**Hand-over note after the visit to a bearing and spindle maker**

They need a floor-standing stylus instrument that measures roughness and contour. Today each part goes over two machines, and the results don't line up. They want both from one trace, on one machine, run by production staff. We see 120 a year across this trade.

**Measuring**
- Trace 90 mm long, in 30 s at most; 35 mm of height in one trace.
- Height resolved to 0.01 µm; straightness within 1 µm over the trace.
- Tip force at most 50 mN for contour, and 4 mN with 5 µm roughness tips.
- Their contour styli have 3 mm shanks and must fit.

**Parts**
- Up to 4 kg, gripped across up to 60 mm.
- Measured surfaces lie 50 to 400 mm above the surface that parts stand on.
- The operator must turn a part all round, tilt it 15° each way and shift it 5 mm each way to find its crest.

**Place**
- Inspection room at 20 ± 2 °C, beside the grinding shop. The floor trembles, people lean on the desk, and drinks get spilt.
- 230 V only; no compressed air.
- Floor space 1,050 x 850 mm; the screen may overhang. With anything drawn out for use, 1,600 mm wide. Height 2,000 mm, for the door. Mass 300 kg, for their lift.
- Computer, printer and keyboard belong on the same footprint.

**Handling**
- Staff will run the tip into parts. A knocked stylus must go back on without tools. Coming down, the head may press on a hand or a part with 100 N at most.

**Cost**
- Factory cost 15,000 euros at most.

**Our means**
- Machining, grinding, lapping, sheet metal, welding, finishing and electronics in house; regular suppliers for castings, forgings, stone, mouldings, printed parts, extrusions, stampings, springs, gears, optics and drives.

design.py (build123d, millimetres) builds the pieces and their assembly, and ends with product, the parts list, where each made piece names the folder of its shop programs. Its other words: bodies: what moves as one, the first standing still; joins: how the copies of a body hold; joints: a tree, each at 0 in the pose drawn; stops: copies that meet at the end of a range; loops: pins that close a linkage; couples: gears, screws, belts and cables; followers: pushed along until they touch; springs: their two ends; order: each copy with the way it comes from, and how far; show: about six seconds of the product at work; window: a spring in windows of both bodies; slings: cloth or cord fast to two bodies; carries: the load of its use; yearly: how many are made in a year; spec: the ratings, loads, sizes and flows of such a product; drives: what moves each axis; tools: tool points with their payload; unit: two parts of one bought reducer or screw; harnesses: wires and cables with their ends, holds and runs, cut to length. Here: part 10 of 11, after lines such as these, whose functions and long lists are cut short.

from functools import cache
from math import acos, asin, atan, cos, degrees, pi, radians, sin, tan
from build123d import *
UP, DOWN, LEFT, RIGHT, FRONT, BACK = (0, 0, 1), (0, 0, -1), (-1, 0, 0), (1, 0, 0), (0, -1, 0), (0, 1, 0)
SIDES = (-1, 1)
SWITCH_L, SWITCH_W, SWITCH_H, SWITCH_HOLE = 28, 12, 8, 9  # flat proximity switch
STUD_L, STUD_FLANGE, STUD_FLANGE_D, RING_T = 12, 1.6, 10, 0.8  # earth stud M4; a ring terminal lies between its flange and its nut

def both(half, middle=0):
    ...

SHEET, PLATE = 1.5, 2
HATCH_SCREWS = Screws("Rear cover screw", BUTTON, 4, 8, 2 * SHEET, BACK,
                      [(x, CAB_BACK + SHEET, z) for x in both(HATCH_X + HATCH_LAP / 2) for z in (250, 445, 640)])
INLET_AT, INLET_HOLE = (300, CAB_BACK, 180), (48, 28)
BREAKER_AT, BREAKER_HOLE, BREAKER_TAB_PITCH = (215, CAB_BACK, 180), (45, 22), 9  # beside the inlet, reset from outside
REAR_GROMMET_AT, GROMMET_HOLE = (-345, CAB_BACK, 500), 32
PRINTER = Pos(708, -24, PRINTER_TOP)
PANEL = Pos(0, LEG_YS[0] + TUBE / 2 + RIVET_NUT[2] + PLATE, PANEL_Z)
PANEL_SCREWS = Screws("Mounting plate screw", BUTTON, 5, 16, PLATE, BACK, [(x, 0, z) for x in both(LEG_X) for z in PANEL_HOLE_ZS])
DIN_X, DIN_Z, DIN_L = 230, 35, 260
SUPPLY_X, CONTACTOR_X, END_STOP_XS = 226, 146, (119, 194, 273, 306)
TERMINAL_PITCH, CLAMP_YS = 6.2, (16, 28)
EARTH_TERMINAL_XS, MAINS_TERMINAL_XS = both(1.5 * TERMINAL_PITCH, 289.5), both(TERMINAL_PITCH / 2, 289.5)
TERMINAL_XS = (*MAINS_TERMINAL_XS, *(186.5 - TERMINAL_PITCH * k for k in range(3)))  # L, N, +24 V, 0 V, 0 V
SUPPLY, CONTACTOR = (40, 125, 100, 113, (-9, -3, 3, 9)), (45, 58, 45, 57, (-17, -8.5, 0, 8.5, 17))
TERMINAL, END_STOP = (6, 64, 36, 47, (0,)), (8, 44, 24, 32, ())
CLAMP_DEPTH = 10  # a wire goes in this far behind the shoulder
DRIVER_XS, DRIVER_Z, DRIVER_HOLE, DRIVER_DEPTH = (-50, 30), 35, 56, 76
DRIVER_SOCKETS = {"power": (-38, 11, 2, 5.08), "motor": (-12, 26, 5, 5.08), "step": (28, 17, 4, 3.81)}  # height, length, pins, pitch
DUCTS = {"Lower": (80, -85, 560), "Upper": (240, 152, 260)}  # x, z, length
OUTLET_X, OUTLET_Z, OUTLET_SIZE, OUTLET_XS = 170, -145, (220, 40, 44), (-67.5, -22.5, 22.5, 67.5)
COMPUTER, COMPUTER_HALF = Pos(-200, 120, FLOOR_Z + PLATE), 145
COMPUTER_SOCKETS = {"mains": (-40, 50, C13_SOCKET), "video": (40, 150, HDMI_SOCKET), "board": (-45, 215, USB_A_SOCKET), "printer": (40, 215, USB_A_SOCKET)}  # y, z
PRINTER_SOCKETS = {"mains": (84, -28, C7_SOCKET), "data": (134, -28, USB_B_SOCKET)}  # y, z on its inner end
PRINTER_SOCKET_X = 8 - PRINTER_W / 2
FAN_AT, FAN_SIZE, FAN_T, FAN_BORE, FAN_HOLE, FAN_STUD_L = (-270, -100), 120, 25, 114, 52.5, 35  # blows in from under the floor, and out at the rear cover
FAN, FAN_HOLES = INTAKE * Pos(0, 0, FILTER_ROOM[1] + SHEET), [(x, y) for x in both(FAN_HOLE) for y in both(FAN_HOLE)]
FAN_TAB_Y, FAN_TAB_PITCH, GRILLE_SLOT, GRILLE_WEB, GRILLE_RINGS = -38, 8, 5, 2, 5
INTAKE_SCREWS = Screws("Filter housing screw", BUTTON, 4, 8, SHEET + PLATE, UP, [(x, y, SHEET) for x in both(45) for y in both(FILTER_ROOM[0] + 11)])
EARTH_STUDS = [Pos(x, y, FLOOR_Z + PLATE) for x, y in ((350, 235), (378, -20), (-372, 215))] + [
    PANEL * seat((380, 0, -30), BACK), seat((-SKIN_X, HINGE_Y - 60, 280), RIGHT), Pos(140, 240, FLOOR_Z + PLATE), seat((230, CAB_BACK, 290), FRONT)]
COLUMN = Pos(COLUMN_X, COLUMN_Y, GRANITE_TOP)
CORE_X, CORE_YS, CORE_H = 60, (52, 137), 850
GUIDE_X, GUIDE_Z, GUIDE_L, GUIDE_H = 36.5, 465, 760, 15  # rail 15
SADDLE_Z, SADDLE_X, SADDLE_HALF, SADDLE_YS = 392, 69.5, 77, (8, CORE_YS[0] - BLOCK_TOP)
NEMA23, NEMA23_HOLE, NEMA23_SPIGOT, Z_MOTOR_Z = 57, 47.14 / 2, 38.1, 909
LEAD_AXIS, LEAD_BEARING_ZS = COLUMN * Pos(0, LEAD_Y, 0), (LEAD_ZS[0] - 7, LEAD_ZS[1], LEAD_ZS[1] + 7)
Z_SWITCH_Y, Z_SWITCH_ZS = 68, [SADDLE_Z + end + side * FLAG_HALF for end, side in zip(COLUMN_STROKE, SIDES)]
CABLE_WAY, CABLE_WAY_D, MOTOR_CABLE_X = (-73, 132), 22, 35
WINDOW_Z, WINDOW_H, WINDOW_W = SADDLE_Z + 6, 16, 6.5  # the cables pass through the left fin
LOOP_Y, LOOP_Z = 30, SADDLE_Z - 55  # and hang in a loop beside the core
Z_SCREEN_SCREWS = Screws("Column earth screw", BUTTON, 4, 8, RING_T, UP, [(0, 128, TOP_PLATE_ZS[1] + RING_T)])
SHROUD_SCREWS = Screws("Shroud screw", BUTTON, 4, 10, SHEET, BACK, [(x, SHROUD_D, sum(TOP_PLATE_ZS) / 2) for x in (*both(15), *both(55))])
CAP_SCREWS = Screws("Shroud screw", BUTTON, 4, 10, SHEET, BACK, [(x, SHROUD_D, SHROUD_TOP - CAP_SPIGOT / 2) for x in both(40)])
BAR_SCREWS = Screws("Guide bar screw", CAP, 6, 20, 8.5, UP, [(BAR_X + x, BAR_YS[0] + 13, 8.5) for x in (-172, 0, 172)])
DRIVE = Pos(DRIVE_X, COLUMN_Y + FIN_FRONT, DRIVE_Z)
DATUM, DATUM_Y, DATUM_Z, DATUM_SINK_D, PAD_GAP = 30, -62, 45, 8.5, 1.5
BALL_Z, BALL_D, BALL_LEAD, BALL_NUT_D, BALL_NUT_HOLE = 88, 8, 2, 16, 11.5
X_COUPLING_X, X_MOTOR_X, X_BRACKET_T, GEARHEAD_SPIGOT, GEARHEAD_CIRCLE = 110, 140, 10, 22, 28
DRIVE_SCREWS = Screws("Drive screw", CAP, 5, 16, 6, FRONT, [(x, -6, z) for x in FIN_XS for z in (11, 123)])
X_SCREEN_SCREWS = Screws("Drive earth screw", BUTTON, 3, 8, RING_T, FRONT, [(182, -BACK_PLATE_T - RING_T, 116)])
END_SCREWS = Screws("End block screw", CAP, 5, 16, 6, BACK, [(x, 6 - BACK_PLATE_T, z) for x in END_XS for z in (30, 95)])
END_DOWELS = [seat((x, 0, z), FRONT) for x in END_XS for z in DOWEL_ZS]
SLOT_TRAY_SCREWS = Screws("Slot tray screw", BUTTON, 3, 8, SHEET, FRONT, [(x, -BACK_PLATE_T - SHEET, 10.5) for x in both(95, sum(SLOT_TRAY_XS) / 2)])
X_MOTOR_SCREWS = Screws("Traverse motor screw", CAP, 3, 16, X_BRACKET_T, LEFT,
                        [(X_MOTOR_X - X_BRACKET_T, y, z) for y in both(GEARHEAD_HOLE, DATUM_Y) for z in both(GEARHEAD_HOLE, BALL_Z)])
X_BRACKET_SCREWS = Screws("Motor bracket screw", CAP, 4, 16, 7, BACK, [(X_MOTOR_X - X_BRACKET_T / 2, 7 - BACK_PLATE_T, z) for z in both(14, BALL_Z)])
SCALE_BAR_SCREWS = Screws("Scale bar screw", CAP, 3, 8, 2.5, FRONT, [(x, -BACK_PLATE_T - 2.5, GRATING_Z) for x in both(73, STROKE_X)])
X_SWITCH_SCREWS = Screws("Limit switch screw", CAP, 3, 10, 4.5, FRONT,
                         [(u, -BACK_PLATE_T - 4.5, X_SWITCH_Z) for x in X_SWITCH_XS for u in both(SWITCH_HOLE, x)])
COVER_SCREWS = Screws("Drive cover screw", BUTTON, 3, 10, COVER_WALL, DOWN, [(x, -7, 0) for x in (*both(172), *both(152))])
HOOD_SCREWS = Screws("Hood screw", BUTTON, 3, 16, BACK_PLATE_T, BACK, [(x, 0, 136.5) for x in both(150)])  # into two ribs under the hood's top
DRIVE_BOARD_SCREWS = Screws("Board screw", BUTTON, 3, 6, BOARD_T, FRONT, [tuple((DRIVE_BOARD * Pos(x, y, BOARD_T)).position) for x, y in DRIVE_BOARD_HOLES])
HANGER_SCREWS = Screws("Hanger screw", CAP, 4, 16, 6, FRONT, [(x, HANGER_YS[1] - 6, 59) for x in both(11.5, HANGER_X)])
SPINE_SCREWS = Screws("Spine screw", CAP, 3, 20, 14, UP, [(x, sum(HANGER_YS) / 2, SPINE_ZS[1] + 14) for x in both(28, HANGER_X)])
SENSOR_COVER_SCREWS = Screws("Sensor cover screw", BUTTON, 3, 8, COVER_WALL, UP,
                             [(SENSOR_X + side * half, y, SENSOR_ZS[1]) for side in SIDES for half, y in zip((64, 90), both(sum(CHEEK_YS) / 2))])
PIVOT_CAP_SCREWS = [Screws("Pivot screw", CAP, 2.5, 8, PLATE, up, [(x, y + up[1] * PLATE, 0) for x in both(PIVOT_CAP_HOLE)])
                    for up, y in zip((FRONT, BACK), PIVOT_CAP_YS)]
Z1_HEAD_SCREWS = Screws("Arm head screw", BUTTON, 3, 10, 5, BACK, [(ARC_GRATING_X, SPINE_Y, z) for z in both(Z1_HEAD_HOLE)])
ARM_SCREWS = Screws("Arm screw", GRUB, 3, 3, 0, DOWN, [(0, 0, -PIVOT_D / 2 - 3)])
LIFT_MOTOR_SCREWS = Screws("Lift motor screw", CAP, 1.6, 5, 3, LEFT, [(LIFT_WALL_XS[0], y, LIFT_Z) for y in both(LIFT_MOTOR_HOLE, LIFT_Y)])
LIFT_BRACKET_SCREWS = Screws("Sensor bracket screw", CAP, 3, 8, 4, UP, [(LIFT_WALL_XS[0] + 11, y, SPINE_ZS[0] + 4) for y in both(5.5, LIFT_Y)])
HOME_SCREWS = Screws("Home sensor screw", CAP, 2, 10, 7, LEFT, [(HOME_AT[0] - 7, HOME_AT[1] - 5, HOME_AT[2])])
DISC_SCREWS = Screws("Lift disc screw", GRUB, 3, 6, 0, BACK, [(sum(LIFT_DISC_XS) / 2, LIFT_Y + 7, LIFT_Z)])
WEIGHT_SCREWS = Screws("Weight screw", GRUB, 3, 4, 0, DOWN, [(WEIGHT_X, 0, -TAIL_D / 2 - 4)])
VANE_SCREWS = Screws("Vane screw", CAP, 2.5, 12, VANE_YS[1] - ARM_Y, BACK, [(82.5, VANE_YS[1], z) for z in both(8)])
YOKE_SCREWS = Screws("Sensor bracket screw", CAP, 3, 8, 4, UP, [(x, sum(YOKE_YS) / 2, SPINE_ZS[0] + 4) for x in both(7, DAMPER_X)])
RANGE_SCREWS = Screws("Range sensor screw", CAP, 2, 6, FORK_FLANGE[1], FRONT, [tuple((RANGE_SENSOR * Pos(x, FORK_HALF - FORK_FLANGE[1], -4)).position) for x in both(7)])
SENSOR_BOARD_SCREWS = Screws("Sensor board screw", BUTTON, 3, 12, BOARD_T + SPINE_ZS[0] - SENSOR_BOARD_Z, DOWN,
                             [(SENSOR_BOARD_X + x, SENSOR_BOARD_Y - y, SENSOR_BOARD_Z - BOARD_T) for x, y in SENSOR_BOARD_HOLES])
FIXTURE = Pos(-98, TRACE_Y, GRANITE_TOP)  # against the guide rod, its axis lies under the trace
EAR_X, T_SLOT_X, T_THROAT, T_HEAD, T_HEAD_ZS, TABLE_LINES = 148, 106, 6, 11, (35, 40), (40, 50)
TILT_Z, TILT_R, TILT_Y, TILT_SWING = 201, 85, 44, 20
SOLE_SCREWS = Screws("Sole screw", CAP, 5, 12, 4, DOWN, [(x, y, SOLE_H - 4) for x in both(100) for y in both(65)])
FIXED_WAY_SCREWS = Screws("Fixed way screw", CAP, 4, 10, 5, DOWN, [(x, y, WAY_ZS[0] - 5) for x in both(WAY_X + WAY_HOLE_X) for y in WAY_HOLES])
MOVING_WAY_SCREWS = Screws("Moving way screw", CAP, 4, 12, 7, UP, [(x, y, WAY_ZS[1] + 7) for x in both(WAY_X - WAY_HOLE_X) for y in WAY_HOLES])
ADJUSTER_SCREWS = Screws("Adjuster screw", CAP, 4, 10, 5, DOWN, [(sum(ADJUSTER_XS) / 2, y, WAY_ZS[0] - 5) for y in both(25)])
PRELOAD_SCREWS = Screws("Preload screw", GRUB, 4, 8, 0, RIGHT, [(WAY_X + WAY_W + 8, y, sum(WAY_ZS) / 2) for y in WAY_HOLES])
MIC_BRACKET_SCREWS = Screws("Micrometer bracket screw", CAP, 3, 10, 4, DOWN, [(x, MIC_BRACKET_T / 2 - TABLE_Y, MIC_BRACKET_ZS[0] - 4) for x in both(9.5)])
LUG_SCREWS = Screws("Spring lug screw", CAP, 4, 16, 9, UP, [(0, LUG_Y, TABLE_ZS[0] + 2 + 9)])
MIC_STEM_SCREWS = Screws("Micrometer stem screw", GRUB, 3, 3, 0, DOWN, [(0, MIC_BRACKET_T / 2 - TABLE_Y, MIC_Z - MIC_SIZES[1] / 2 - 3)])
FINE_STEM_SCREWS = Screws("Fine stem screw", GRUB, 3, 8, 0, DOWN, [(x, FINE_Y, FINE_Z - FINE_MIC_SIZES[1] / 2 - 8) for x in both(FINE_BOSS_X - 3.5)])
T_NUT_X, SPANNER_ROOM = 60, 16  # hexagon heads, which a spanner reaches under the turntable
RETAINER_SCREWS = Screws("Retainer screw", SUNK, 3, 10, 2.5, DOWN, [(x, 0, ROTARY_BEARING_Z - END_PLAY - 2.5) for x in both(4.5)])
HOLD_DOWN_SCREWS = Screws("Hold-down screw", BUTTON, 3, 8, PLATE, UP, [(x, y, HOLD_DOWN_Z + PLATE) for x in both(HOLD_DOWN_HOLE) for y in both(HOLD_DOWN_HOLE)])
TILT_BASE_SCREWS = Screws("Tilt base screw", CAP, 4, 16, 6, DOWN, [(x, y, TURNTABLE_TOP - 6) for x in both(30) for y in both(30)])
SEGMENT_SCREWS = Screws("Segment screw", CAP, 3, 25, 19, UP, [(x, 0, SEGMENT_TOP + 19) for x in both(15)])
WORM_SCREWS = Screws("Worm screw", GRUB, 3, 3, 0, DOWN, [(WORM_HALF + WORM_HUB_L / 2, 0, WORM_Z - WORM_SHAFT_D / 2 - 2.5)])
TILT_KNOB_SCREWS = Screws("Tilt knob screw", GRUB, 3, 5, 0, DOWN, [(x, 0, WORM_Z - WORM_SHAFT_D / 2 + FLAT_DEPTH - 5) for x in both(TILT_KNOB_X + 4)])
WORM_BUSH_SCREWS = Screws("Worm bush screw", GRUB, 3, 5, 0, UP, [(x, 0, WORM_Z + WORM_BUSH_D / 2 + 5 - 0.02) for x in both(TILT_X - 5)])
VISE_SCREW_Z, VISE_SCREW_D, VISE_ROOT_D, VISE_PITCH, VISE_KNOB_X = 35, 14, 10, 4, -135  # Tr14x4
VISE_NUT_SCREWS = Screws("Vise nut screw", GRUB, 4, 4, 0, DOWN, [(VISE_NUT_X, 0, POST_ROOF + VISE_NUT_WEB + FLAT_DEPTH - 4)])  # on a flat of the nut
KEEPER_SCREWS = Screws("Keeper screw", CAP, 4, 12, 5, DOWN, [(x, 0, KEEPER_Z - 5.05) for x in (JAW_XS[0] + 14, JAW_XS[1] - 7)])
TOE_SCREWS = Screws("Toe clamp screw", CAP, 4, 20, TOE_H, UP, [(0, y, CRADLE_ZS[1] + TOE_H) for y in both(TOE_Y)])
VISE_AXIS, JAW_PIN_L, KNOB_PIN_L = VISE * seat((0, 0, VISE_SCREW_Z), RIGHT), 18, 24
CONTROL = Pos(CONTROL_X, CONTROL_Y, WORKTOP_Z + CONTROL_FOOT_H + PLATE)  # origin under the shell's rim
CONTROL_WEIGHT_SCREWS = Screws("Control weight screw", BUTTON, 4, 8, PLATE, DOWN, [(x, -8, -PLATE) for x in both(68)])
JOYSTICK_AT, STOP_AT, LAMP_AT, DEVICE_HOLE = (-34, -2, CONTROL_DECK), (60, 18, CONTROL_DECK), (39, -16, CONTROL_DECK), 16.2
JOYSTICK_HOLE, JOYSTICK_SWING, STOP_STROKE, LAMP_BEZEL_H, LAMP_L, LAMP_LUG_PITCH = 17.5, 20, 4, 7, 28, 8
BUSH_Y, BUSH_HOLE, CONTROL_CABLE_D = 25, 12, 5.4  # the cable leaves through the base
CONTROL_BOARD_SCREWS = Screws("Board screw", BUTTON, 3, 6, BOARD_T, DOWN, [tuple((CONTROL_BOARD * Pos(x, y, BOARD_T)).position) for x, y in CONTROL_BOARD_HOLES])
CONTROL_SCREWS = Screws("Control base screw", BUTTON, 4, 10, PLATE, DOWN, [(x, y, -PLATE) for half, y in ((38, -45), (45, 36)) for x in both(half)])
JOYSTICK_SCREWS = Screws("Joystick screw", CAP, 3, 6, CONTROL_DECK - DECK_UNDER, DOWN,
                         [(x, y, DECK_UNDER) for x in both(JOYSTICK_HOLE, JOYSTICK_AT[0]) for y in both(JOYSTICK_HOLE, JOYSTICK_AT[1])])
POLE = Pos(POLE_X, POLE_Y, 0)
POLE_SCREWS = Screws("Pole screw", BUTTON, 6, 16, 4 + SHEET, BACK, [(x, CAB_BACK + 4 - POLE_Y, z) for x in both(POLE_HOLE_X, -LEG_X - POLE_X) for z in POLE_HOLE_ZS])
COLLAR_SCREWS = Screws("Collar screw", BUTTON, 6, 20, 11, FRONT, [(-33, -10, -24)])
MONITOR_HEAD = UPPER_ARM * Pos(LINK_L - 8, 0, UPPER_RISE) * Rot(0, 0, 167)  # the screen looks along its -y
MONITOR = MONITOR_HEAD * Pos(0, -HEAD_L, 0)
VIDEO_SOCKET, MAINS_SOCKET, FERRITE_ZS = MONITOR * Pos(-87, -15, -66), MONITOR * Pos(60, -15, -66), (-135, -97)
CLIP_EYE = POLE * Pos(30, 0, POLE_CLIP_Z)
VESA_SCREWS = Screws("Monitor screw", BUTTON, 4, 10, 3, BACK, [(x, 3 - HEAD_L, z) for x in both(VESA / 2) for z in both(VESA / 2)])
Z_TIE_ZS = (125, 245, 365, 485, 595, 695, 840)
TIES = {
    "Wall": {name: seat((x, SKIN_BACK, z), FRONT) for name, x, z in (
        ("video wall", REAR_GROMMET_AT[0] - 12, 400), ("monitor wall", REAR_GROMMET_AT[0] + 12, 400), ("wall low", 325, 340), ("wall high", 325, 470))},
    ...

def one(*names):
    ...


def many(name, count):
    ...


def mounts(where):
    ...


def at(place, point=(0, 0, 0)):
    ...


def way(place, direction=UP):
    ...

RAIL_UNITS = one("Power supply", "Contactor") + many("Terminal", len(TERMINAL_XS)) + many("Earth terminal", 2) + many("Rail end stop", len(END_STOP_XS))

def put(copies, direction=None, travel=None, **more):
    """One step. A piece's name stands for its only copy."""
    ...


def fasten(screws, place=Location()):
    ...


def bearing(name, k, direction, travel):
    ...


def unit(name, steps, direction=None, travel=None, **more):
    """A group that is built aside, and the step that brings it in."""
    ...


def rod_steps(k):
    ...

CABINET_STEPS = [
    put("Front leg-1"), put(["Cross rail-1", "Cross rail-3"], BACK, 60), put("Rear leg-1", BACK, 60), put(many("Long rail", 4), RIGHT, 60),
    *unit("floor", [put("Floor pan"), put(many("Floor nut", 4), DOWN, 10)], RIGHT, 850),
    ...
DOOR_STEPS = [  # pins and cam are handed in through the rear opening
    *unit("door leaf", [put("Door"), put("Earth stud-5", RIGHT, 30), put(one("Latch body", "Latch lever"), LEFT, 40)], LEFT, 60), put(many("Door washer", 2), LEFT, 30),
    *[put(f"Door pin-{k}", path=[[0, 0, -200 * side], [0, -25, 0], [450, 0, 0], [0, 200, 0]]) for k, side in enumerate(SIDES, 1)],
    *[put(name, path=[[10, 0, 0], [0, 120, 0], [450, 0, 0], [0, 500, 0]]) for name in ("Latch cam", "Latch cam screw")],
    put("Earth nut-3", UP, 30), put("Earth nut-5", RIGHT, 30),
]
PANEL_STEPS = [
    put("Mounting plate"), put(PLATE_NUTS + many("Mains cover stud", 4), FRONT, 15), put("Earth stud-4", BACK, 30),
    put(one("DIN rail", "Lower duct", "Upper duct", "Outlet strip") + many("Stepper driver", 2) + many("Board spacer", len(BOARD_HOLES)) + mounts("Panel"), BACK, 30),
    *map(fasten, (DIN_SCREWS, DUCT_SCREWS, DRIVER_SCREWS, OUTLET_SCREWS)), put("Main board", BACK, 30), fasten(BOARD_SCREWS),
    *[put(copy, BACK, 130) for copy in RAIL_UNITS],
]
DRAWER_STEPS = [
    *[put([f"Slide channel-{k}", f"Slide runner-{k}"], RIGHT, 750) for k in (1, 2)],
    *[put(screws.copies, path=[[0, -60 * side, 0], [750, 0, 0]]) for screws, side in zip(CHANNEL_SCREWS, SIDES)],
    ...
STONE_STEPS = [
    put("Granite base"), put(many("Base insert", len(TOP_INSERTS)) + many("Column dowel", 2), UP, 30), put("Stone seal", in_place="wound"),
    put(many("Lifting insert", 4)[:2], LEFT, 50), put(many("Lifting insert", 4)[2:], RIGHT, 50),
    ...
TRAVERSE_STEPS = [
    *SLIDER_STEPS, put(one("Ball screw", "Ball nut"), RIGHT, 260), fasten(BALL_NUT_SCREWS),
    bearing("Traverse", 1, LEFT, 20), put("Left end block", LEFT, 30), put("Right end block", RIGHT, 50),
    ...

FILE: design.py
SENSOR_STEPS = [
    put("Sensor base"), put(many("Sensor board sleeve", 2), DOWN, 60), put("Sensor board", DOWN, 60), fasten(SENSOR_BOARD_SCREWS),
    *unit("lift", [put("Lift bracket"), put(one("Lift motor", "Lift motor shaft"), RIGHT, 30), fasten(LIFT_MOTOR_SCREWS), put("Home sensor", LEFT, 20), fasten(HOME_SCREWS),
                   *unit("lift crank", [put("Lift disc"), put("Lift pin", LEFT, 20)], LEFT, 20), fasten(DISC_SCREWS)], DOWN, 60), fasten(LIFT_BRACKET_SCREWS),
    put("Arm read head", DOWN, 50), fasten(Z1_HEAD_SCREWS),
    *unit("damper", [put("Damper yoke"), *[put(copy, RIGHT, 30) for copy in many("Damper magnet", 2)]], BACK, 40), fasten(YOKE_SCREWS),
    *unit("lever", [put("Sensor arm"), put("Seat plate", LEFT, 10), put("Arm magnet", LEFT, 10), put("Follower pin", FRONT, 15), put("Arm grating", BACK, 10), put("Tail rod", RIGHT, 20),
                    put("Seat funnel", LEFT, 15), put("Balance weight", RIGHT, 40), fasten(WEIGHT_SCREWS),
                    put(many("Vane sleeve", 2), BACK, 10), put("Damper vane", BACK, 10), fasten(VANE_SCREWS)], DOWN, 75),
    put("Pivot shaft", BACK, 45), fasten(ARM_SCREWS), bearing("Pivot", 1, FRONT, 20), bearing("Pivot", 2, BACK, 20), put("Pivot spring", FRONT, 20),
    put("Pivot cap-1", FRONT, 20), put("Pivot cap-2", BACK, 20), *map(fasten, PIVOT_CAP_SCREWS), put(many("Arm stop", 2), BACK, 30),
    put("Range sensor", DOWN, 20), fasten(RANGE_SCREWS),
    put("Sensor rear cover", BACK, 40), put(SENSOR_COVER_SCREWS.copies[1::2], UP, 15), put("Hanger", UP, 20), fasten(SPINE_SCREWS),
]
DRIVE_UNIT_STEPS = [  # built and tested on the bench
    put("Back plate"), put(many("End block dowel", len(END_DOWELS)), FRONT, 25), fasten(X_SCREEN_SCREWS),
    put(one("Scale bar") + many("Traverse switch", 2), FRONT, 30), fasten(SCALE_BAR_SCREWS), fasten(X_SWITCH_SCREWS),
    put(one("Traverse grating") + mounts("Drive") + many("Drive board spacer", 2), FRONT, 30), put("Drive board", FRONT, 30), fasten(DRIVE_BOARD_SCREWS),
    *unit("traverse", TRAVERSE_STEPS, FRONT, 60), fasten(END_SCREWS),
    *unit("traverse drive", [put("Motor bracket"), put(one("Traverse motor", "Traverse motor shaft"), RIGHT, 30), fasten(X_MOTOR_SCREWS)], RIGHT, 110),
    fasten(X_BRACKET_SCREWS),
]
DRIVE_STEPS = [
    *unit("drive unit", DRIVE_UNIT_STEPS, FRONT, 40), put(DRIVE_SCREWS.copies, FRONT, 140),
    put("Slot tray", DOWN, 40), fasten(SLOT_TRAY_SCREWS), put(one("Left bellows", "Right bellows"), FRONT, 80),
    *unit("sensor", SENSOR_STEPS, FRONT, 120), fasten(HANGER_SCREWS), put("Sensor front cover", FRONT, 40), put(SENSOR_COVER_SCREWS.copies[::2], path=[[0, 0, 12], [0, -80, 0]]),
    *unit("hood", [put("Drive cover"), put(many("Hood insert", 2), BACK, 15), put("Scale panel", FRONT, 10), put("Scale pane", BACK, 130)], FRONT, 140), fasten(COVER_SCREWS), fasten(HOOD_SCREWS),
    *unit("rod", rod_steps(0), LEFT, 40),
    put("Left shroud", path=[[0, 0, 5], [-120, 0, 0]]), put("Right shroud", path=[[0, 0, 5], [120, 0, 0]]), fasten(SHROUD_SCREWS),
    *unit("cap", [put("Column cap"), put(many("Cap insert", 2), BACK, 15)], UP, 40), fasten(CAP_SCREWS),
]

CROSS_TABLE_STEPS = [
    put("Table bed"), *[put([f"Fixed way-{k}", f"Moving way-{k}"], UP, 20) for k in (1, 2)], fasten(FIXED_WAY_SCREWS),
    *unit("adjuster", [put("Way adjuster"), fasten(PRELOAD_SCREWS)], UP, 20), fasten(ADJUSTER_SCREWS),
    put("Micrometer bracket", UP, 20), fasten(MIC_BRACKET_SCREWS), put("Return spring", UP, 20),
    *unit("top", [put("Table top"), put("Spring lug", DOWN, 20), fasten(LUG_SCREWS)], UP, 40), fasten(MOVING_WAY_SCREWS),
    put(one("Micrometer sleeve", "Micrometer thimble"), FRONT, 40), put(MIC_STEM_SCREWS.copies, DOWN, 20),
    put("Table sole", DOWN, 20), fasten(SOLE_SCREWS),
]
TILT_STEPS = [
    put("Tilt base"), put("Worm bush-1", RIGHT, 30), put("Worm bush-2", LEFT, 30), fasten(WORM_BUSH_SCREWS),
    *unit("rocker", [put("Cradle"), put("Worm segment", DOWN, 30), fasten(SEGMENT_SCREWS)], UP, 80, turn={"at": at(FIXTURE, (0, 0, TILT_Z)), "axis": BACK, "angle": 75}),
    put("Worm", DOWN, 30), put("Worm shaft", RIGHT, 170), fasten(WORM_SCREWS), put("Tilt knob-1", RIGHT, 25), put("Tilt knob-2", LEFT, 25), fasten(TILT_KNOB_SCREWS),
    put("Lock rod-2", BACK, 30), put("Lock screw-2", BACK, 20), put("Turntable", DOWN, 20), fasten(TILT_BASE_SCREWS),
]
ANGLE_TABLE_STEPS = [
    put("Rotary base"), bearing("Table", 1, UP, 30), put("Clamp ring", UP, 30), put("Hold-down ring", UP, 20), fasten(HOLD_DOWN_SCREWS),
    *unit("tilt stage", TILT_STEPS, UP, 40),
    put("Retainer", DOWN, 15), fasten(RETAINER_SCREWS), put("Lock rod", FRONT, 70), put("Lock screw", FRONT, 20),
    put(one("Fine sleeve", "Fine thimble"), RIGHT, 70), put(one("Plunger barrel", "Plunger pin"), LEFT, 70), fasten(FINE_STEM_SCREWS),
]
VISE_STEPS = [
    put("Vise body"), put("Vise nut", path=[[30, 0, 0], [0, 0, 40]]), put(VISE_NUT_SCREWS.copies, DOWN, 30), put("Vise screw", LEFT, 70, lead=VISE_PITCH, at=at(VISE_AXIS)),
    put("Vise jaw", path=[[20, 0, 0], [0, 0, 50]]), put("Jaw pin", DOWN, 50), put("Jaw keeper", DOWN, 20), fasten(KEEPER_SCREWS),
    put("Vise knob", LEFT, 30), put("Knob pin", UP, 35),
]
CONTROL_TOP_STEPS = [
    put("Control shell"), put(many("Control insert", 4) + many("Control board insert", 4), DOWN, 45), put("Control foil", UP, 10),
    put(one("Joystick base", "Joystick handle"), UP, 40), fasten(JOYSTICK_SCREWS), put(one("Stop ring", "Power lamp", "Lamp lens"), UP, 40),
    put(one("Stop switch", "Stop button"), UP, 40), put(many("Device nut", 2), DOWN, 45), put("Control board", DOWN, 40), fasten(CONTROL_BOARD_SCREWS),
]
CONTROL_STEPS = [
    put("Control base"), put("Control weight", UP, 15), fasten(CONTROL_WEIGHT_SCREWS), put("Cable bush", UP, 15),
    *unit("control top", CONTROL_TOP_STEPS, UP, 50), fasten(CONTROL_SCREWS), put(many("Control foot", 4), DOWN, 20),
]
BY_THE_DOOR = [[0, 200, 0], [-900, 0, 0]]
ORDER = [
    *CABINET_STEPS,
    *unit("electrics", PANEL_STEPS, path=BY_THE_DOOR), put(PANEL_SCREWS.copies, path=BY_THE_DOOR),
    put(many("Earth nut", 2), UP, 30), put(["Earth nut-4", "Lower duct lid-1", "Upper duct lid-1"], path=BY_THE_DOOR),
    put("Mains cover", path=BY_THE_DOOR), put(many("Mains cover nut", 4), path=BY_THE_DOOR), put("Computer", LEFT, 450),
    *unit("intake", [put("Filter housing"), put(many("Fan stud", 4), DOWN, 45), put("Fan", UP, 45), put("Fan grille", UP, 20), put(many("Fan nut", 4), UP, 20)],
          path=[[0, 0, 10], [-300, 0, 0]]),
    put(INTAKE_SCREWS.copies, path=[[0, 0, 30], [-300, 0, 0]]), put("Fan filter", LEFT, 300),
    *DOOR_STEPS,
    put(many("Isolating pad", 4), UP, 40), *unit("stone", STONE_STEPS, UP, 40),
    *DRIVE_STEPS,
    *unit("bar", [put("Guide bar"), put("Guide rod", FRONT, 15)], UP, 30), fasten(BAR_SCREWS), put(one("Stop post", "Stop pin"), UP, 30),
    *unit("cross table", CROSS_TABLE_STEPS, FRONT, 350),
    *unit("angle table", ANGLE_TABLE_STEPS, FRONT, 350),
    *[step for k, side in enumerate(SIDES, 1) for step in unit(f"T-bolt {k}", [put(f"T-nut-{k}"), put(f"T-nut screw-{k}", UP, 20)],
                                                              path=[[side * (T_SLOT_X - T_NUT_X), 0, 0], [0, 0, 20], [0, -350, 0]])],
    *unit("vise", VISE_STEPS, FRONT, 350), put("Toe clamp-1", FRONT, 30), put("Toe clamp-2", BACK, 30), fasten(TOE_SCREWS),
    *unit("calibration standard", [put("Calibration block"), put("Calibration ball", UP, 15), put("Gauge block", LEFT, 40)], FRONT, 350),
    *DRAWER_STEPS,
    put("Pole", BACK, 30), fasten(POLE_SCREWS), put("Pole clip", UP, 320), put("Pole collar", UP, 170), fasten(COLLAR_SCREWS),
    put("Lower arm", UP, 130), put("Upper arm", UP, 50), put("Monitor head", UP, 50),
    put(one("Monitor", "Screen"), way(MONITOR, FRONT), 60), fasten(VESA_SCREWS, MONITOR_HEAD), put("Video plug", DOWN, 100),
    put("Mat", UP, 20), put(one("Keyboard", "Mouse"), UP, 100), *unit("control box", CONTROL_STEPS, UP, 100),
    put("Earth nut-6", UP, 30), *unit("rear lid", [put("Rear cover"), put("Earth stud-7", FRONT, 30), put("Earth nut-7", FRONT, 30)], BACK, 20), fasten(HATCH_SCREWS),
    put("Stylus guard", path=[[0, 0, 60], [0, -300, 0]]),
]


# ================================================================ Product: electrics
# Supplies: 230 V from the inlet (fuse 6 A) through the 4 A breaker beside it to the terminals, and on to the power supply and the outlet strip (computer, monitor, printer);
#   24 V, 5 A from the power supply to the main board (fuse 1 A) and the fan, and through the contactor to both stepper drivers; 5 V from main board and drive board.
# Earth: inlet to frame; frame to door, rear cover and earth terminals; from these to mounting plate, power supply and outlet strip.
# Screens: each motor cable's drain wire joins its driver's frame terminal to a screw on the top plate or the back plate, and so earths the column and the drive unit.
#   Trunk, sensor link and control cable take theirs (SCREEN) to a plated fixing hole of each board, and so to mounting plate, back plate and sensor base.
# Column motor: driver 1, 2 A, 4 x 0.34 screened. Traverse motor: driver 2, 1 A, 4 x 0.25 screened. Both drivers take step, direction and enable from the main board.
# Column switches: main board, by their leads. Traverse switches: drive board, by their leads.
# Lift motor, home sensor, over-range sensor and both read heads: sensor board, fine wires to the drive board, and the screened trunk to the main board's bridge, input and counters.
# The read heads interpolate: a count is 0.0098 um of traverse, and 0.0045 um of height at the tip. The arm is zeroed on its stop pin.
# The lift's crank stops on the next step of its disc; the home sensor's level tells which half turn it is in, after power-up too.
# Guard loop: the over-range sensor (stylus pushed up past the lift's reach), the overload switch (traverse blocked) and the nut switch (head landed on something)
#   lie in series on the main board's break input, which stops both steppers when the loop opens; only the way back is then free.
# Joystick, stop button and lamp: control board, and its screened cable to the main board's analogue inputs, the contactor's coil and the lamp driver.
GRATING_PAIRS = [f"{axis}{phase}_{line}" for axis in "XZ" for phase in "AB" for line in "PN"]
# The nets of the boards' connectors, in the order of their pins
GRATING_NETS = [*GRATING_PAIRS, "SCREEN"]
SENSOR_NETS = ["+5V", "GND", "LIFT1", "LIFT2", "HOME", "RANGE"]
LINK_NETS = [*SENSOR_NETS[:-1], "TRIP", *GRATING_NETS]  # the overload switch lies between RANGE and TRIP
SERVICE_NETS = ["+24V", "GND", "LIFT1", "LIFT2", "HOME", "GUARD", "X_END1", "X_END2"]
TRUNK_NETS = SERVICE_NETS + GRATING_NETS  # in two housings, which pass the slot in the fin
CONTROL_NETS = ["+5V", "GND", "JOY_X", "JOY_Z", "+24V", "COIL", "SCREEN", "LAMP"]
SWITCH_NETS = {(axis, k): ["+24V", f"{axis}_END{k}", "GND"] for axis in "XZ" for k in (1, 2)}
STEP_NETS = {axis: ["+5V", f"{axis}_STEP", f"{axis}_DIR", f"{axis}_ENABLE"] for axis in "ZX"}
HEAD_NETS = {axis: ["+5V", "GND", f"{axis}A", f"{axis}B"] for axis in "XZ"}
HOME_NETS, LIFT_NETS, NUT_NETS = ["+5V", "GND", "HOME"], ["LIFT1", "LIFT2", "GND", "RANGE", "+5V"], ["TRIP", "GUARD"]
MOTOR_NETS = {axis: [f"{axis}_{phase}" for phase in ("A+", "A-", "B+", "B-")] for axis in "ZX"}
JOYSTICK_NETS, STOP_NETS, LAMP_NETS = ["+5V", "GND", "HALL_X", "HALL_Z"], ["+24V", "COIL"], ["+5V", "LAMP"]
CORE_COLOURS = "white brown green yellow grey pink blue red black violet orange white-green brown-green white-yellow yellow-brown white-grey grey-brown".split()
LEAD_COLOURS = ("red", "black", "white", "yellow")
LIVE, NEUTRAL, EARTH, PLUS, MINUS = "1 mm2 brown", "1 mm2 blue", "1 mm2 green-yellow", "0.75 mm2 red", "0.75 mm2 black"
Z_MOTOR_CABLE_D, X_MOTOR_CABLE_D, TRUNK_D, SWITCH_LEAD_D = 5.6, 4.6, 5.4, 2.8


def ties(bundles):
    """Holds on the tie mounts of these names, for bundles so far across."""
    return {name: {"tie": mount, "at": at(place, (0, 0, 5.6 + bundles[name] / 2)), "along": way(place, BACK)}
            for where in TIES for mount, (name, place) in zip(mounts(where), TIES[where].items()) if name in bundles}


def led(place, *points):
    return [at(place, point) for point in points]


def wire_end(copy, by, place, point, out, row=None, **more):
    return {"on": copy, "by": by, "at": at(place, point), "out": way(place, out), **({"row": way(place, row)} if row else {}), **more}


def plug(board, reference, **more):
    return {"board": f"{board} board-1", "ref": reference, **more}


def cores(nets, amps, colours=CORE_COLOURS):
    return [[net, str(pin), str(pin), colour, amps * (net != "SCREEN")] for pin, (net, colour) in enumerate(zip(nets, colours), 1)]


def cable(kind, d, start, finish, nets, amps, colours=CORE_COLOURS):
    return {"kind": kind, "d": d, "from": start, "to": finish, "cores": cores(nets, amps, colours)}


def strands(kind, start, finish, nets, amps, colours=CORE_COLOURS):
    return [[net, f"{start}.{pin}", f"{finish}.{pin}", f"{kind} {colour}", amps] for net, pin, _, colour, _ in cores(nets, amps, colours)]


def tails(kind, start, all_nets, finish, nets, amps):
    """The wires of one end that go to one of its two plugs."""
    return [[net, f"{start}.{pin}", f"{finish}.{nets.index(net) + 1}", f"{kind} {colour}", own] for net, pin, _, colour, own in cores(all_nets, amps) if net in nets]


def stripped(body, place, point, along):
    """Where a cable's jacket ends, and its cores and drain wire go on."""
    return {"body": body, "by": "strip", "at": at(place, point), "along": along}


def driver_end(k, socket, by):
    return wire_end(f"Stepper driver-{k}", by, PANEL, (DRIVER_XS[k - 1], DRIVER_DEPTH, DRIVER_Z + DRIVER_SOCKETS[socket][0]), BACK, UP, keyed="label")


def clamps(copy, x, sizes, out, names):
    """The clamps on the upper or lower side of a unit on the rail."""
    _, height, shoulder, _, offsets = sizes
    pins = {name: at(PANEL, (x + offset, shoulder - CLAMP_DEPTH, DIN_Z + out[2] * height / 2)) for name, offset in zip(names, offsets) if name}
    return {"on": copy, "by": "ferrule", "at": [sum(values) / len(pins) for values in zip(*pins.values())], "out": out, "pins": pins}


def terminal(name, k, out):
    x = (TERMINAL_XS if name == "Terminal" else EARTH_TERMINAL_XS)[k - 1]
    return wire_end(f"{name}-{k}", "ferrule", PANEL, (x, sum(CLAMP_YS) / 2, DIN_Z + out[2] * TERMINAL[1] / 2), out, BACK, pitch=CLAMP_YS[1] - CLAMP_YS[0])


def ring(k, out):
    stud = EARTH_STUDS[k - 1]
    return {"on": f"Earth stud-{k}", "by": "ring M4", "at": at(stud, (0, 0, STUD_FLANGE)), "out": out, "row": way(stud)}


def in_duct(level, x, y, rise=0):
    return at(PANEL, (x, y, DUCTS[level][1] + rise))


def forks(level, y, rise, **xs):
    """Breakouts of a bundle that lies in a duct."""
    return {name: {"at": in_duct(level, x, y, rise), "along": RIGHT} for name, x in xs.items()}


def slot(level, x, y):
    """The way out of a duct toward the rail."""
    return [in_duct(level, x, y, rise * (1 if level == "Lower" else -1)) for rise in (13, 26)]


def dressed(*via):
    return {"via": list(via), "dressed": True}


def down_the_pole(side):
    """The slack for the arm lies behind the grommet. The cable slides in the clip, which is therefore no hold"""
    grommet = Pos(REAR_GROMMET_AT) * Pos(5 * side, 0, 0)
    inward = ((0, 45, 160), (0, 55, 40), (0, 20, 0), (0, -20, 2), (0, -70, 50), (0, -130, 110), (0, -190, 70), (0, -150, 20), (0, -80, -10), (0, -25, -60))
    return [at(CLIP_EYE, (0, -4.5 * side, z)) for z in (30, 10, -10, -30)] + led(grommet, *inward)


def outlet(k):
    return wire_end("Outlet strip-1", "C13", PANEL, (OUTLET_X + OUTLET_XS[k - 1], OUTLET_SIZE[1], OUTLET_Z), BACK, RIGHT, keyed="any outlet serves")


def computer_end(socket, by):
    return wire_end("Computer-1", by, COMPUTER, (COMPUTER_HALF, *COMPUTER_SOCKETS[socket][:2]), RIGHT, BACK)


def printer_end(socket, by):
    return wire_end("Printer-1", by, PRINTER, (PRINTER_SOCKET_X, *PRINTER_SOCKETS[socket][:2]), LEFT, BACK)


def pigtail(name, reference, device, nets, *points):
    """The wires from the control board to a device in the shell."""
    return {"name": f"{name} lead", "after": CONTROL_BOARD_SCREWS.copies[0], "ends": {"board": plug("Control", reference), "device": device},
            "runs": [dressed("board", 0, *led(CONTROL, *points), "device")], "wires": strands("AWG26", "board", "device", nets, 0.15, LEAD_COLOURS)}


PANEL_HARNESSES = [
    {"name": "24 V feed", "after": RAIL_UNITS[-1],
     "ends": {"supply": clamps("Power supply-1", SUPPLY_X, SUPPLY, UP, "1234"), "contactor": clamps("Contactor-1", CONTACTOR_X, CONTACTOR, UP, (None, "1")),
              "plus": terminal("Terminal", 3, UP), "minus 1": terminal("Terminal", 4, UP), "minus 2": terminal("Terminal", 5, UP)},
     "holds": {**forks("Upper", 22, 4, duct=200), "fork": {"at": in_duct("Upper", 180, 22, -30), "along": DOWN}},
     "runs": [dressed("supply", 136, *led(PANEL, (232, 75, 122), (240, 40, 118)), *slot("Upper", 240, 22)[:1], in_duct("Upper", 225, 22, 4), "duct"),
              dressed("duct", 44, in_duct("Upper", 181, 22, -12), "fork"), dressed("duct", 139, in_duct("Upper", 155, 24, 5), *slot("Upper", 140, 28), "contactor"),
              *[dressed("fork", 51, name) for name in ("plus", "minus 1", "minus 2")]],
     "wires": [["24V_IN", "supply.1", "contactor.1", PLUS, 3], ["24V_IN", "supply.2", "plus.1", PLUS, 0.5],
               ["GND", "supply.3", "minus 1.1", MINUS, 0.5], ["GND", "supply.4", "minus 2.1", MINUS, 3]]},
    {"name": "Mains distribution", "after": RAIL_UNITS[-1],
     "ends": {"live": terminal("Terminal", 1, DOWN), "neutral": terminal("Terminal", 2, DOWN), "earth": terminal("Earth terminal", 1, DOWN),
              "supply": clamps("Power supply-1", SUPPLY_X, SUPPLY, DOWN, ("PE", "N", "L")),
              "outlets": wire_end("Outlet strip-1", "lead", PANEL, (OUTLET_X + OUTLET_SIZE[0] / 2, 22, OUTLET_Z), RIGHT, BACK, pitch=3)},
     "holds": {"fork": {"at": in_duct("Lower", 280, 22, 28), "along": DOWN}, "duct": {"at": in_duct("Lower", 280, 22, 14), "along": DOWN}},
     "runs": [*[dressed(name, 57, "fork") for name in ("live", "neutral", "earth")], dressed("fork", 14, "duct"),
              dressed("duct", 163, in_duct("Lower", 265, 22, -4), in_duct("Lower", 235, 22, -4), *slot("Lower", 220, 26)[:1], *led(PANEL, (221, 45, -54), (223, 75, -58)), "supply"),
              dressed("duct", 98, in_duct("Lower", 300, 22, -12), in_duct("Lower", 300, 22, -26), in_duct("Lower", 305, 22, -48), "outlets")],
     "wires": [[net, f"{start}.{k}", finish, wire, amps * (net != "PE")] for pin, (net, start, wire) in enumerate(
         (("L", "live", LIVE), ("N", "neutral", NEUTRAL), ("PE", "earth", EARTH)), 1) for k, finish, amps in ((1, f"supply.{net}", 0.7), (2, f"outlets.{pin}", 1.5))]},
    {"name": "24 V distribution", "after": RAIL_UNITS[-1],
     "ends": {"plus": terminal("Terminal", 3, DOWN), "minus 1": terminal("Terminal", 4, DOWN), "minus 2": terminal("Terminal", 5, DOWN),
              "contactor": clamps("Contactor-1", CONTACTOR_X, CONTACTOR, DOWN, ("A1", "2", "A2")), "board": plug("Main", "J1"), "coil": plug("Main", "J2"),
              "fan": wire_end("Fan-1", "spade 2.8", FAN, (FAN_SIZE / 2, FAN_TAB_Y, FAN_T / 2), RIGHT, BACK, pitch=FAN_TAB_PITCH, after="Fan nut-1"),
              **{f"driver {k}": driver_end(k, "power", "pluggable 5.08 2") for k in (1, 2)}},
     "holds": {"fork": {"at": in_duct("Lower", 180, 22, 28), "along": DOWN}, **forks("Lower", 20, -4, a=115, b=45, c=-35, d=-135)},
     "runs": [*[dressed(name, 56, "fork") for name in ("plus", "minus 1", "minus 2")], dressed("fork", 86, in_duct("Lower", 179, 22, 12), in_duct("Lower", 162, 20, -4), "a"),
              dressed("contactor", 106, *slot("Lower", 140, 28)[::-1], "a"), {"via": ["a", 70, "b", 80, "c", 100, "d"], "in": "Lower duct-1"},
              *[dressed(fork, 162, *slot("Lower", x - 10, 26)[:1], *led(PANEL, (x - 8, 40, -50), (x - 2, 95, -36), (x, 108, -18)), f"driver {k}")
                for k, (fork, x) in enumerate(zip("cb", DRIVER_XS), 1)],
              dressed("d", 81, *slot("Lower", -160, 17), "board"), dressed("d", 102, in_duct("Lower", -165, 18, -4), *slot("Lower", -180, 17), "coil"),
              dressed("d", 0, in_duct("Lower", -158, 20, -13), in_duct("Lower", -160, 20, -28), *led(FAN, (118, -75, 30), (112, FAN_TAB_Y - 5, 14)), "fan")],
     "wires": [["24V_IN", "plus.1", "board.1", PLUS, 0.5], ["GND", "minus 1.1", "board.2", MINUS, 0.5],
               ["24V_IN", "plus.2", "fan.1", PLUS, 0.1], ["GND", "minus 1.2", "fan.2", MINUS, 0.1],
               ["COIL", "coil.1", "contactor.A1", PLUS, 0.13], ["GND", "coil.2", "contactor.A2", MINUS, 0.13],
               *[wire for k, amps in ((1, 2), (2, 1)) for wire in (["24V_MOTORS", "contactor.2", f"driver {k}.2", PLUS, amps], ["GND", f"minus 2.{k}", f"driver {k}.1", MINUS, amps])]]},
    *[{"name": f"{axis} steps", "after": RAIL_UNITS[-1],
       "ends": {"board": plug("Main", f"J{2 + k}", keyed="label"), "driver": driver_end(k, "step", "pluggable 3.81 4")},
       "runs": [{**dressed("board", length, *led(PANEL, *points), "driver"), "cover": "twisted"}], "wires": strands("AWG24", "board", "driver", STEP_NETS[axis], 0.02)}
      for k, axis, length, points in ((1, "Z", 194, ((-140, 90, 52), (-105, 122, 60), (-62, 118, 63))), (2, "X", 293, ((-142, 100, 74), (-100, 135, 82), (10, 130, 68))))],
]
CABINET_HARNESSES = [
    {"name": "Mains feed", "after": "Mounting plate screw-1",
     "ends": {"inlet": wire_end("Mains inlet-1", "spade 6.3", Pos(INLET_AT), (0, -40, 0), FRONT, RIGHT, pitch=10), "inlet stud": ring(1, FRONT), "frame stud": ring(2, FRONT),
              "breaker": wire_end("Breaker-1", "spade 4.8", Pos(BREAKER_AT), (0, -40, 0), FRONT, RIGHT, pitch=BREAKER_TAB_PITCH), "plate stud": ring(4, DOWN),
              "live": terminal("Terminal", 1, UP), "neutral": terminal("Terminal", 2, UP), "earth": terminal("Earth terminal", 2, DOWN)},
     "holds": {**ties({"inlet rear": 5, "inlet front": 5.5}), "behind inlet": {"at": at(Pos(INLET_AT), (0, -85, -4)), "along": FRONT}, **forks("Lower", 20, -4, duct=352),
               "fork": {"at": in_duct("Upper", 280, 22, -26), "along": DOWN}},
     "runs": [dressed("inlet", 33, "behind inlet"), dressed("breaker", 0, *led(Pos(BREAKER_AT), (0, -90, -10), (20, -115, -20), (65, -115, -20)), "behind inlet"),
              {**dressed("behind inlet", 96, "inlet rear", 222, "inlet front", 179, *led(PANEL, (375, 70, -165), (388, 28, -110)), "duct"), "cover": "sleeve"},
              dressed("behind inlet", 83, *led(EARTH_STUDS[0], (-25, -45, 14)), "inlet stud"), dressed("frame stud", 67, "inlet front"), dressed("plate stud", 59, "duct"),
              dressed("duct", 130, in_duct("Lower", 315, 20, -6), *slot("Lower", 300, 22), "earth"),
              dressed("duct", 0, *slot("Lower", 320, 28), *slot("Upper", 320, 30)[::-1], in_duct("Upper", 300, 26, 8), in_duct("Upper", 280, 22, -10), "fork"),
              dressed("fork", 54, "live"), dressed("fork", 56, "neutral")],
     "wires": [["L_IN", "inlet.1", "breaker.1", LIVE, 2.2], ["N_IN", "inlet.2", "breaker.3", NEUTRAL, 2.2], ["PE", "inlet.3", "inlet stud.1", EARTH],
               ["L", "breaker.2", "live.1", LIVE, 2.2], ["N", "breaker.4", "neutral.1", NEUTRAL, 2.2],
               ["PE", "frame stud.1", "earth.1", EARTH], ["PE", "plate stud.1", "earth.2", EARTH]]},
    {"name": "Door earth", "after": "Latch cam screw-1", "ends": {"frame": ring(3, FRONT), "door": ring(5, DOWN)},
     "runs": [["frame", 215, *led(EARTH_STUDS[2], (-25, -55, 25), (-65, -48, 65)), "door"]], "wires": [["PE", "frame.1", "door.1", "2.5 mm2 flex green-yellow"]]},
    {"name": "Cover earth", "after": "@control box", "ends": {"frame": ring(6, RIGHT), "cover": ring(7, DOWN)},
     "runs": [["frame", 215, *led(EARTH_STUDS[5], (65, -5, 15), (95, 15, 60)), "cover"]], "wires": [["PE", "frame.1", "cover.1", "2.5 mm2 flex green-yellow"]]},
    {"name": "Computer mains", "after": "Computer-1", "ends": {"outlet": outlet(1), "pc": computer_end("mains", "C13")},
     "runs": [["outlet", 285, *led(COMPUTER, (285, -110, 30)), "pc"]], "cables": [cable("3x0.75 cable", 5.7, "outlet", "pc", ("L", "N", "PE"), 0.9, ("brown", "blue", "green-yellow"))]},
    {"name": "Board USB", "after": "Computer-1", "ends": {"board": plug("Main", "J5", out=BACK), "pc": computer_end("board", "USB-A")},
     "runs": [["board", 475, *led(COMPUTER, (-40, -190, 235), (170, -130, 215), (205, -80, 215)), "pc"]],
     "cables": [{"kind": "USB cable", "d": 4, "from": "board", "to": "pc", "amps": 0.05}]},
    {"name": "Printer mains", "after": "Printer-1", "ends": {"outlet": outlet(3), "printer": printer_end("mains", "C7")}, "holds": ties({"printer mains": 5, "tray mains": 5}),
     "runs": [["outlet", 140, "printer mains", 555, *led(TIES["Floor"]["printer mains"], (20, 80, 60), (215, 75, 320)), "tray mains", 82, "printer"]],
     "cables": [cable("2x0.75 cable", 5, "outlet", "printer", "LN", 0.1, ("brown", "blue"))]},
    {"name": "Printer USB", "after": "Printer-1", "ends": {"pc": computer_end("printer", "USB-A"), "printer": printer_end("data", "USB-B")},
     "holds": ties({"printer data": 4, "tray data": 4}),
     "runs": [["pc", 395, *led(TIES["Floor"]["printer data"], (-90, 30, 170), (-10, 60, 50)), "printer data",
               530, *led(TIES["Floor"]["printer data"], (25, -65, 70), (220, -65, 320)), "tray data", 90, "printer"]],
     "cables": [{"kind": "USB cable", "d": 4, "from": "pc", "to": "printer", "amps": 0.05}]},
    {"name": "Video", "after": "Video plug-1",
     "ends": {"screen": wire_end("Monitor-1", "HDMI", VIDEO_SOCKET, (0, 0, FERRITE_ZS[0]), DOWN, drawn="Video plug-1"), "pc": computer_end("video", "HDMI")},
     "holds": ties({"video wall": 5.5, "video floor": 5.5}),
     "runs": [["screen", 1200, *led(POLE, (-72, -20, 1025), (-60, 20, 962), (-5, 36, 925), (27, 20, 882)), *down_the_pole(-1), "video wall",
               375, "video floor", 350, *led(COMPUTER, (200, 95, 30), (240, 65, 105)), "pc"]],
     "cables": [{"kind": "black HDMI cable", "d": 5.5, "from": "screen", "to": "pc", "amps": 0.05}]},
    {"name": "Monitor mains", "after": "Video plug-1", "ends": {"screen": wire_end("Monitor-1", "C7", MAINS_SOCKET, (0, 0, 0), DOWN, RIGHT), "outlet": outlet(2)},
     "holds": ties({f"monitor {name}": 5 for name in ("wall", *range(1, 7))}),
     "runs": [["screen", 1300, *led(POLE, (82, 15, 1130), (60, 25, 1085), (-15, 65, 1075), (-62, 20, 1062), (-56, -26, 1022), (-20, -32, 955), (8, -25, 895)), *down_the_pole(1), "monitor wall",
               320, "monitor 1", 107, "monitor 2", 107, "monitor 3", 124, "monitor 4", 121, "monitor 5", 87, "monitor 6", 140, "outlet"]],
     "cables": [cable("2x0.75 cable", 5, "screen", "outlet", "LN", 0.2, ("brown", "blue"))]},
    pigtail("Joystick", "J2", wire_end("Joystick base-1", "JST PH 4", CONTROL * Pos(JOYSTICK_AT) * Rot(0, 0, -30), (19.5, 0, -26), RIGHT, BACK),
            JOYSTICK_NETS, (10, -25, 11)),
    pigtail("Stop", "J3", wire_end("Stop switch-1", "solder", CONTROL * Pos(STOP_AT), (-7.5, 0, -28), LEFT, BACK, pitch=6), STOP_NETS, (22, -2, 12)),
    pigtail("Lamp", "J4", wire_end("Power lamp-1", "solder", CONTROL * Pos(LAMP_AT), (0, 0, -LAMP_L), DOWN, BACK, pitch=LAMP_LUG_PITCH),
            LAMP_NETS, (3, -24, 8), (18, -16, 3), (37, -16, 3)),

    {"name": "Control cable", "after": "Cable bush-1",
     "ends": {"board": plug("Main", "J6", after="@control box"), "strip": {"on": "Cable bush-1", "by": "strip", "at": at(CONTROL, (0, BUSH_Y, 7)), "along": UP},
              "box": plug("Control", "J1", fitted_in_place=True)},
     "holds": {"bush": {"by": "Cable bush-1", "at": at(CONTROL, (0, BUSH_Y, -1)), "along": UP},
               **{name: {**hold, "after": "@control box"} for name, hold in ties(dict.fromkeys((*TIES["Riser"], *TIES["Panel"]), CONTROL_CABLE_D)).items()}},
     "runs": [["board", 149, *led(PANEL, (-205, 68, 108), (-196, 42, 152)), "panel 1", 112, "panel 2", 84, "panel 3", 140, "riser 1", 82, "riser 2", 110, "under desk",
               100, "bush", 8, "strip", 75, *led(CONTROL, (4, 29, 24), (22, 29, 16), (21, 14, 6), (10, 5, 10)), "box"]],
     "cables": [cable("8x0.14 screened cable", CONTROL_CABLE_D, "board", "strip", CONTROL_NETS, 0.15)], "wires": strands("0.14 mm2", "strip", "box", CONTROL_NETS, 0.15)},
]
DRIVE_FITTED = {"after": DRIVE_SCREWS.copies[0]}
AXIS_HARNESSES = [
    {"name": "Column", "after": "@stone",
     "ends": {"z driver": driver_end(1, "motor", "pluggable 5.08 5"), "x driver": driver_end(2, "motor", "pluggable 5.08 5"),
              "z motor": wire_end("Column motor-1", "JST XH 4", LEAD_AXIS, (0, NEMA23 / 2, Z_MOTOR_Z + 38), BACK, RIGHT),
              "x motor": wire_end("Traverse motor-1", "JST PH 4", DRIVE, (X_MOTOR_X + 50, DATUM_Y, BALL_Z + 21), UP, BACK, **DRIVE_FITTED),
              "z strip": stripped("frame", COLUMN, (MOTOR_CABLE_X, 145, 881), UP), "x strip": stripped("saddle", DRIVE, (135, -20, 124), RIGHT),
              "z screen": wire_end("Column earth screw-1", "ring M4", COLUMN * Z_SCREEN_SCREWS.mouths[0], (0, 0, 0), RIGHT, UP),
              "x screen": wire_end("Drive earth screw-1", "ring M3", DRIVE * X_SCREEN_SCREWS.mouths[0], (0, 0, 0), LEFT, UP, **DRIVE_FITTED),
              "main gratings": plug("Main", "J9"), "main services": plug("Main", "J10"),
              "drive gratings": plug("Drive", "J1", **DRIVE_FITTED), "drive services": plug("Drive", "J5", **DRIVE_FITTED),
              "main strip": stripped("frame", PANEL, (-273, 50, -11), BACK), "drive strip": stripped("saddle", DRIVE, (-14, -32, 93), (0.8, 0, 0.6)),
              **{f"input {k}": plug("Main", f"J{6 + k}", keyed="label") for k in (1, 2)},
              **{f"limit {k}": wire_end(f"Column switch-{k}", "lead", COLUMN, (CORE_X + SWITCH_H / 2, Z_SWITCH_Y, z + SWITCH_L / 2), UP) for k, z in enumerate(Z_SWITCH_ZS, 1)}},
     "holds": {**ties({"signals": 8, "floor left": 8, **dict.fromkeys(("floor front", "floor corner", "floor middle", "floor rear", "wall low", "wall high", "frame"), 12),
                       "switch 1": SWITCH_LEAD_D, "switch 2": SWITCH_LEAD_D, "z 1": 8.5, **{f"z {k}": 8 for k in range(2, 7)}, "z 7": Z_MOTOR_CABLE_D,
                       "x 1": 9, "x 2": 9, "x 3": 9, "loop": 9}),
               **{name: {**tie, **DRIVE_FITTED} for name, tie in ties(dict.fromkeys(TIES["Drive"], X_MOTOR_CABLE_D)).items()},
               "saddle": {"tie": "Loop bracket-1", "at": at(COLUMN, (-SADDLE_X - SHEET - 4.6, LOOP_Y, LOOP_Z)), "along": UP},
               **{f"{name} fin": {"by": "glue", "on": "Saddle-1", "at": at(COLUMN, (-GUIDE_X, 3, z)), "along": FRONT}  # the slot is sealed with silicone
                  for name, z in zip(("lower", "upper"), both(4, WINDOW_Z))}},
     "runs": [*[[name, length, *led(PANEL, (x, 85, -30), (x + 45, 135, -125)), "signals"] for name, length, x in (("main strip", 300, -275), ("input 1", 335, -248), ("input 2", 325, -233))],
              *[dressed(f"{board} strip", 0, f"{board} {kind}") for board in ("main", "drive") for kind in ("gratings", "services")],
              *[dressed(f"{axis} strip", 0, f"{axis} {kind}") for axis in "zx" for kind in ("motor", "screen")],
              *[[name, length, *led(PANEL, (x, 150, -30), (x + 10, 148, -140)), "floor front"] for name, length, x in zip(("z driver", "x driver"), (380, 300), DRIVER_XS)],
              {"via": ["signals", 112, "floor left", 112, "floor front", 110, "floor corner", 82, "floor middle", 125, "floor rear", 290, "wall low", 133, "wall high", 303, "frame"],
               "cover": "ties"},
              ["frame", 335, *led(COLUMN, (-69, 135, -90), (-69, 135, -10), (-55, 146, 45), (5, 147, 70)), "z 1",
               *[step for k in range(1, len(Z_TIE_ZS)) for step in (Z_TIE_ZS[k] - Z_TIE_ZS[k - 1] + 2, f"z {k + 1}")], 41, "z strip"],
              *[[f"limit {k}", 105, *led(COLUMN, (CORE_X + 4, 93, z + 45)), f"switch {k}", length, *led(COLUMN, (CORE_X + 2, 143, z - 45)), hold]
                for k, (z, length, hold) in enumerate(zip(Z_SWITCH_ZS, (103, 98), ("z 1", "z 6")), 1)],
              ["frame", 395, *led(COLUMN, (-77, 130, -90), (-77, 130, -10), (-68, 143, 75), (-30, 147, 140)), "x 1", 132, "x 2", 132, "x 3",
               150, *led(COLUMN, (-32, 147, 525), (-66, 140, 500)), "loop", 495, *led(COLUMN, (-71, 126, 250), (-73, 79, 190), (-75, 31, 250)), "saddle"],
              ["saddle", 101, *led(COLUMN, (-61, 30, WINDOW_Z - 8)), "upper fin", 111, *led(DRIVE, (-38, -32, 108)), "drive 1", 115, "drive 2", 20, "x strip"],
              ["saddle", 95, *led(COLUMN, (-60, 31, WINDOW_Z - 13)), "lower fin", 62, "drive strip"]],
     "wires": [*[wire for board in ("main", "drive") for kind, nets in (("gratings", GRATING_NETS), ("services", SERVICE_NETS))
                 for wire in tails("0.05 mm2", f"{board} strip", TRUNK_NETS, f"{board} {kind}", nets, 0.1)],
               *[wire for axis, size, amps in (("z", "0.34 mm2", 2), ("x", "0.25 mm2", 1))
                 for wire in (*strands(size, f"{axis} strip", f"{axis} motor", MOTOR_NETS[axis.upper()], amps), ["SCREEN", f"{axis} strip.5", f"{axis} screen.1", f"{size} grey"])]],
     "cables": [cable("4x0.34 screened cable", Z_MOTOR_CABLE_D, "z driver", "z strip", [*MOTOR_NETS["Z"], "SCREEN"], 2),
                cable("4x0.25 screened robot cable", X_MOTOR_CABLE_D, "x driver", "x strip", [*MOTOR_NETS["X"], "SCREEN"], 1),
                cable("16x0.05 screened twisted pair robot cable", TRUNK_D, "main strip", "drive strip", TRUNK_NETS, 0.1),
                *[cable("3x0.08 cable", SWITCH_LEAD_D, f"input {k}", f"limit {k}", SWITCH_NETS["Z", k], 0.02, ("brown", "black", "blue")) for k in (1, 2)]]},
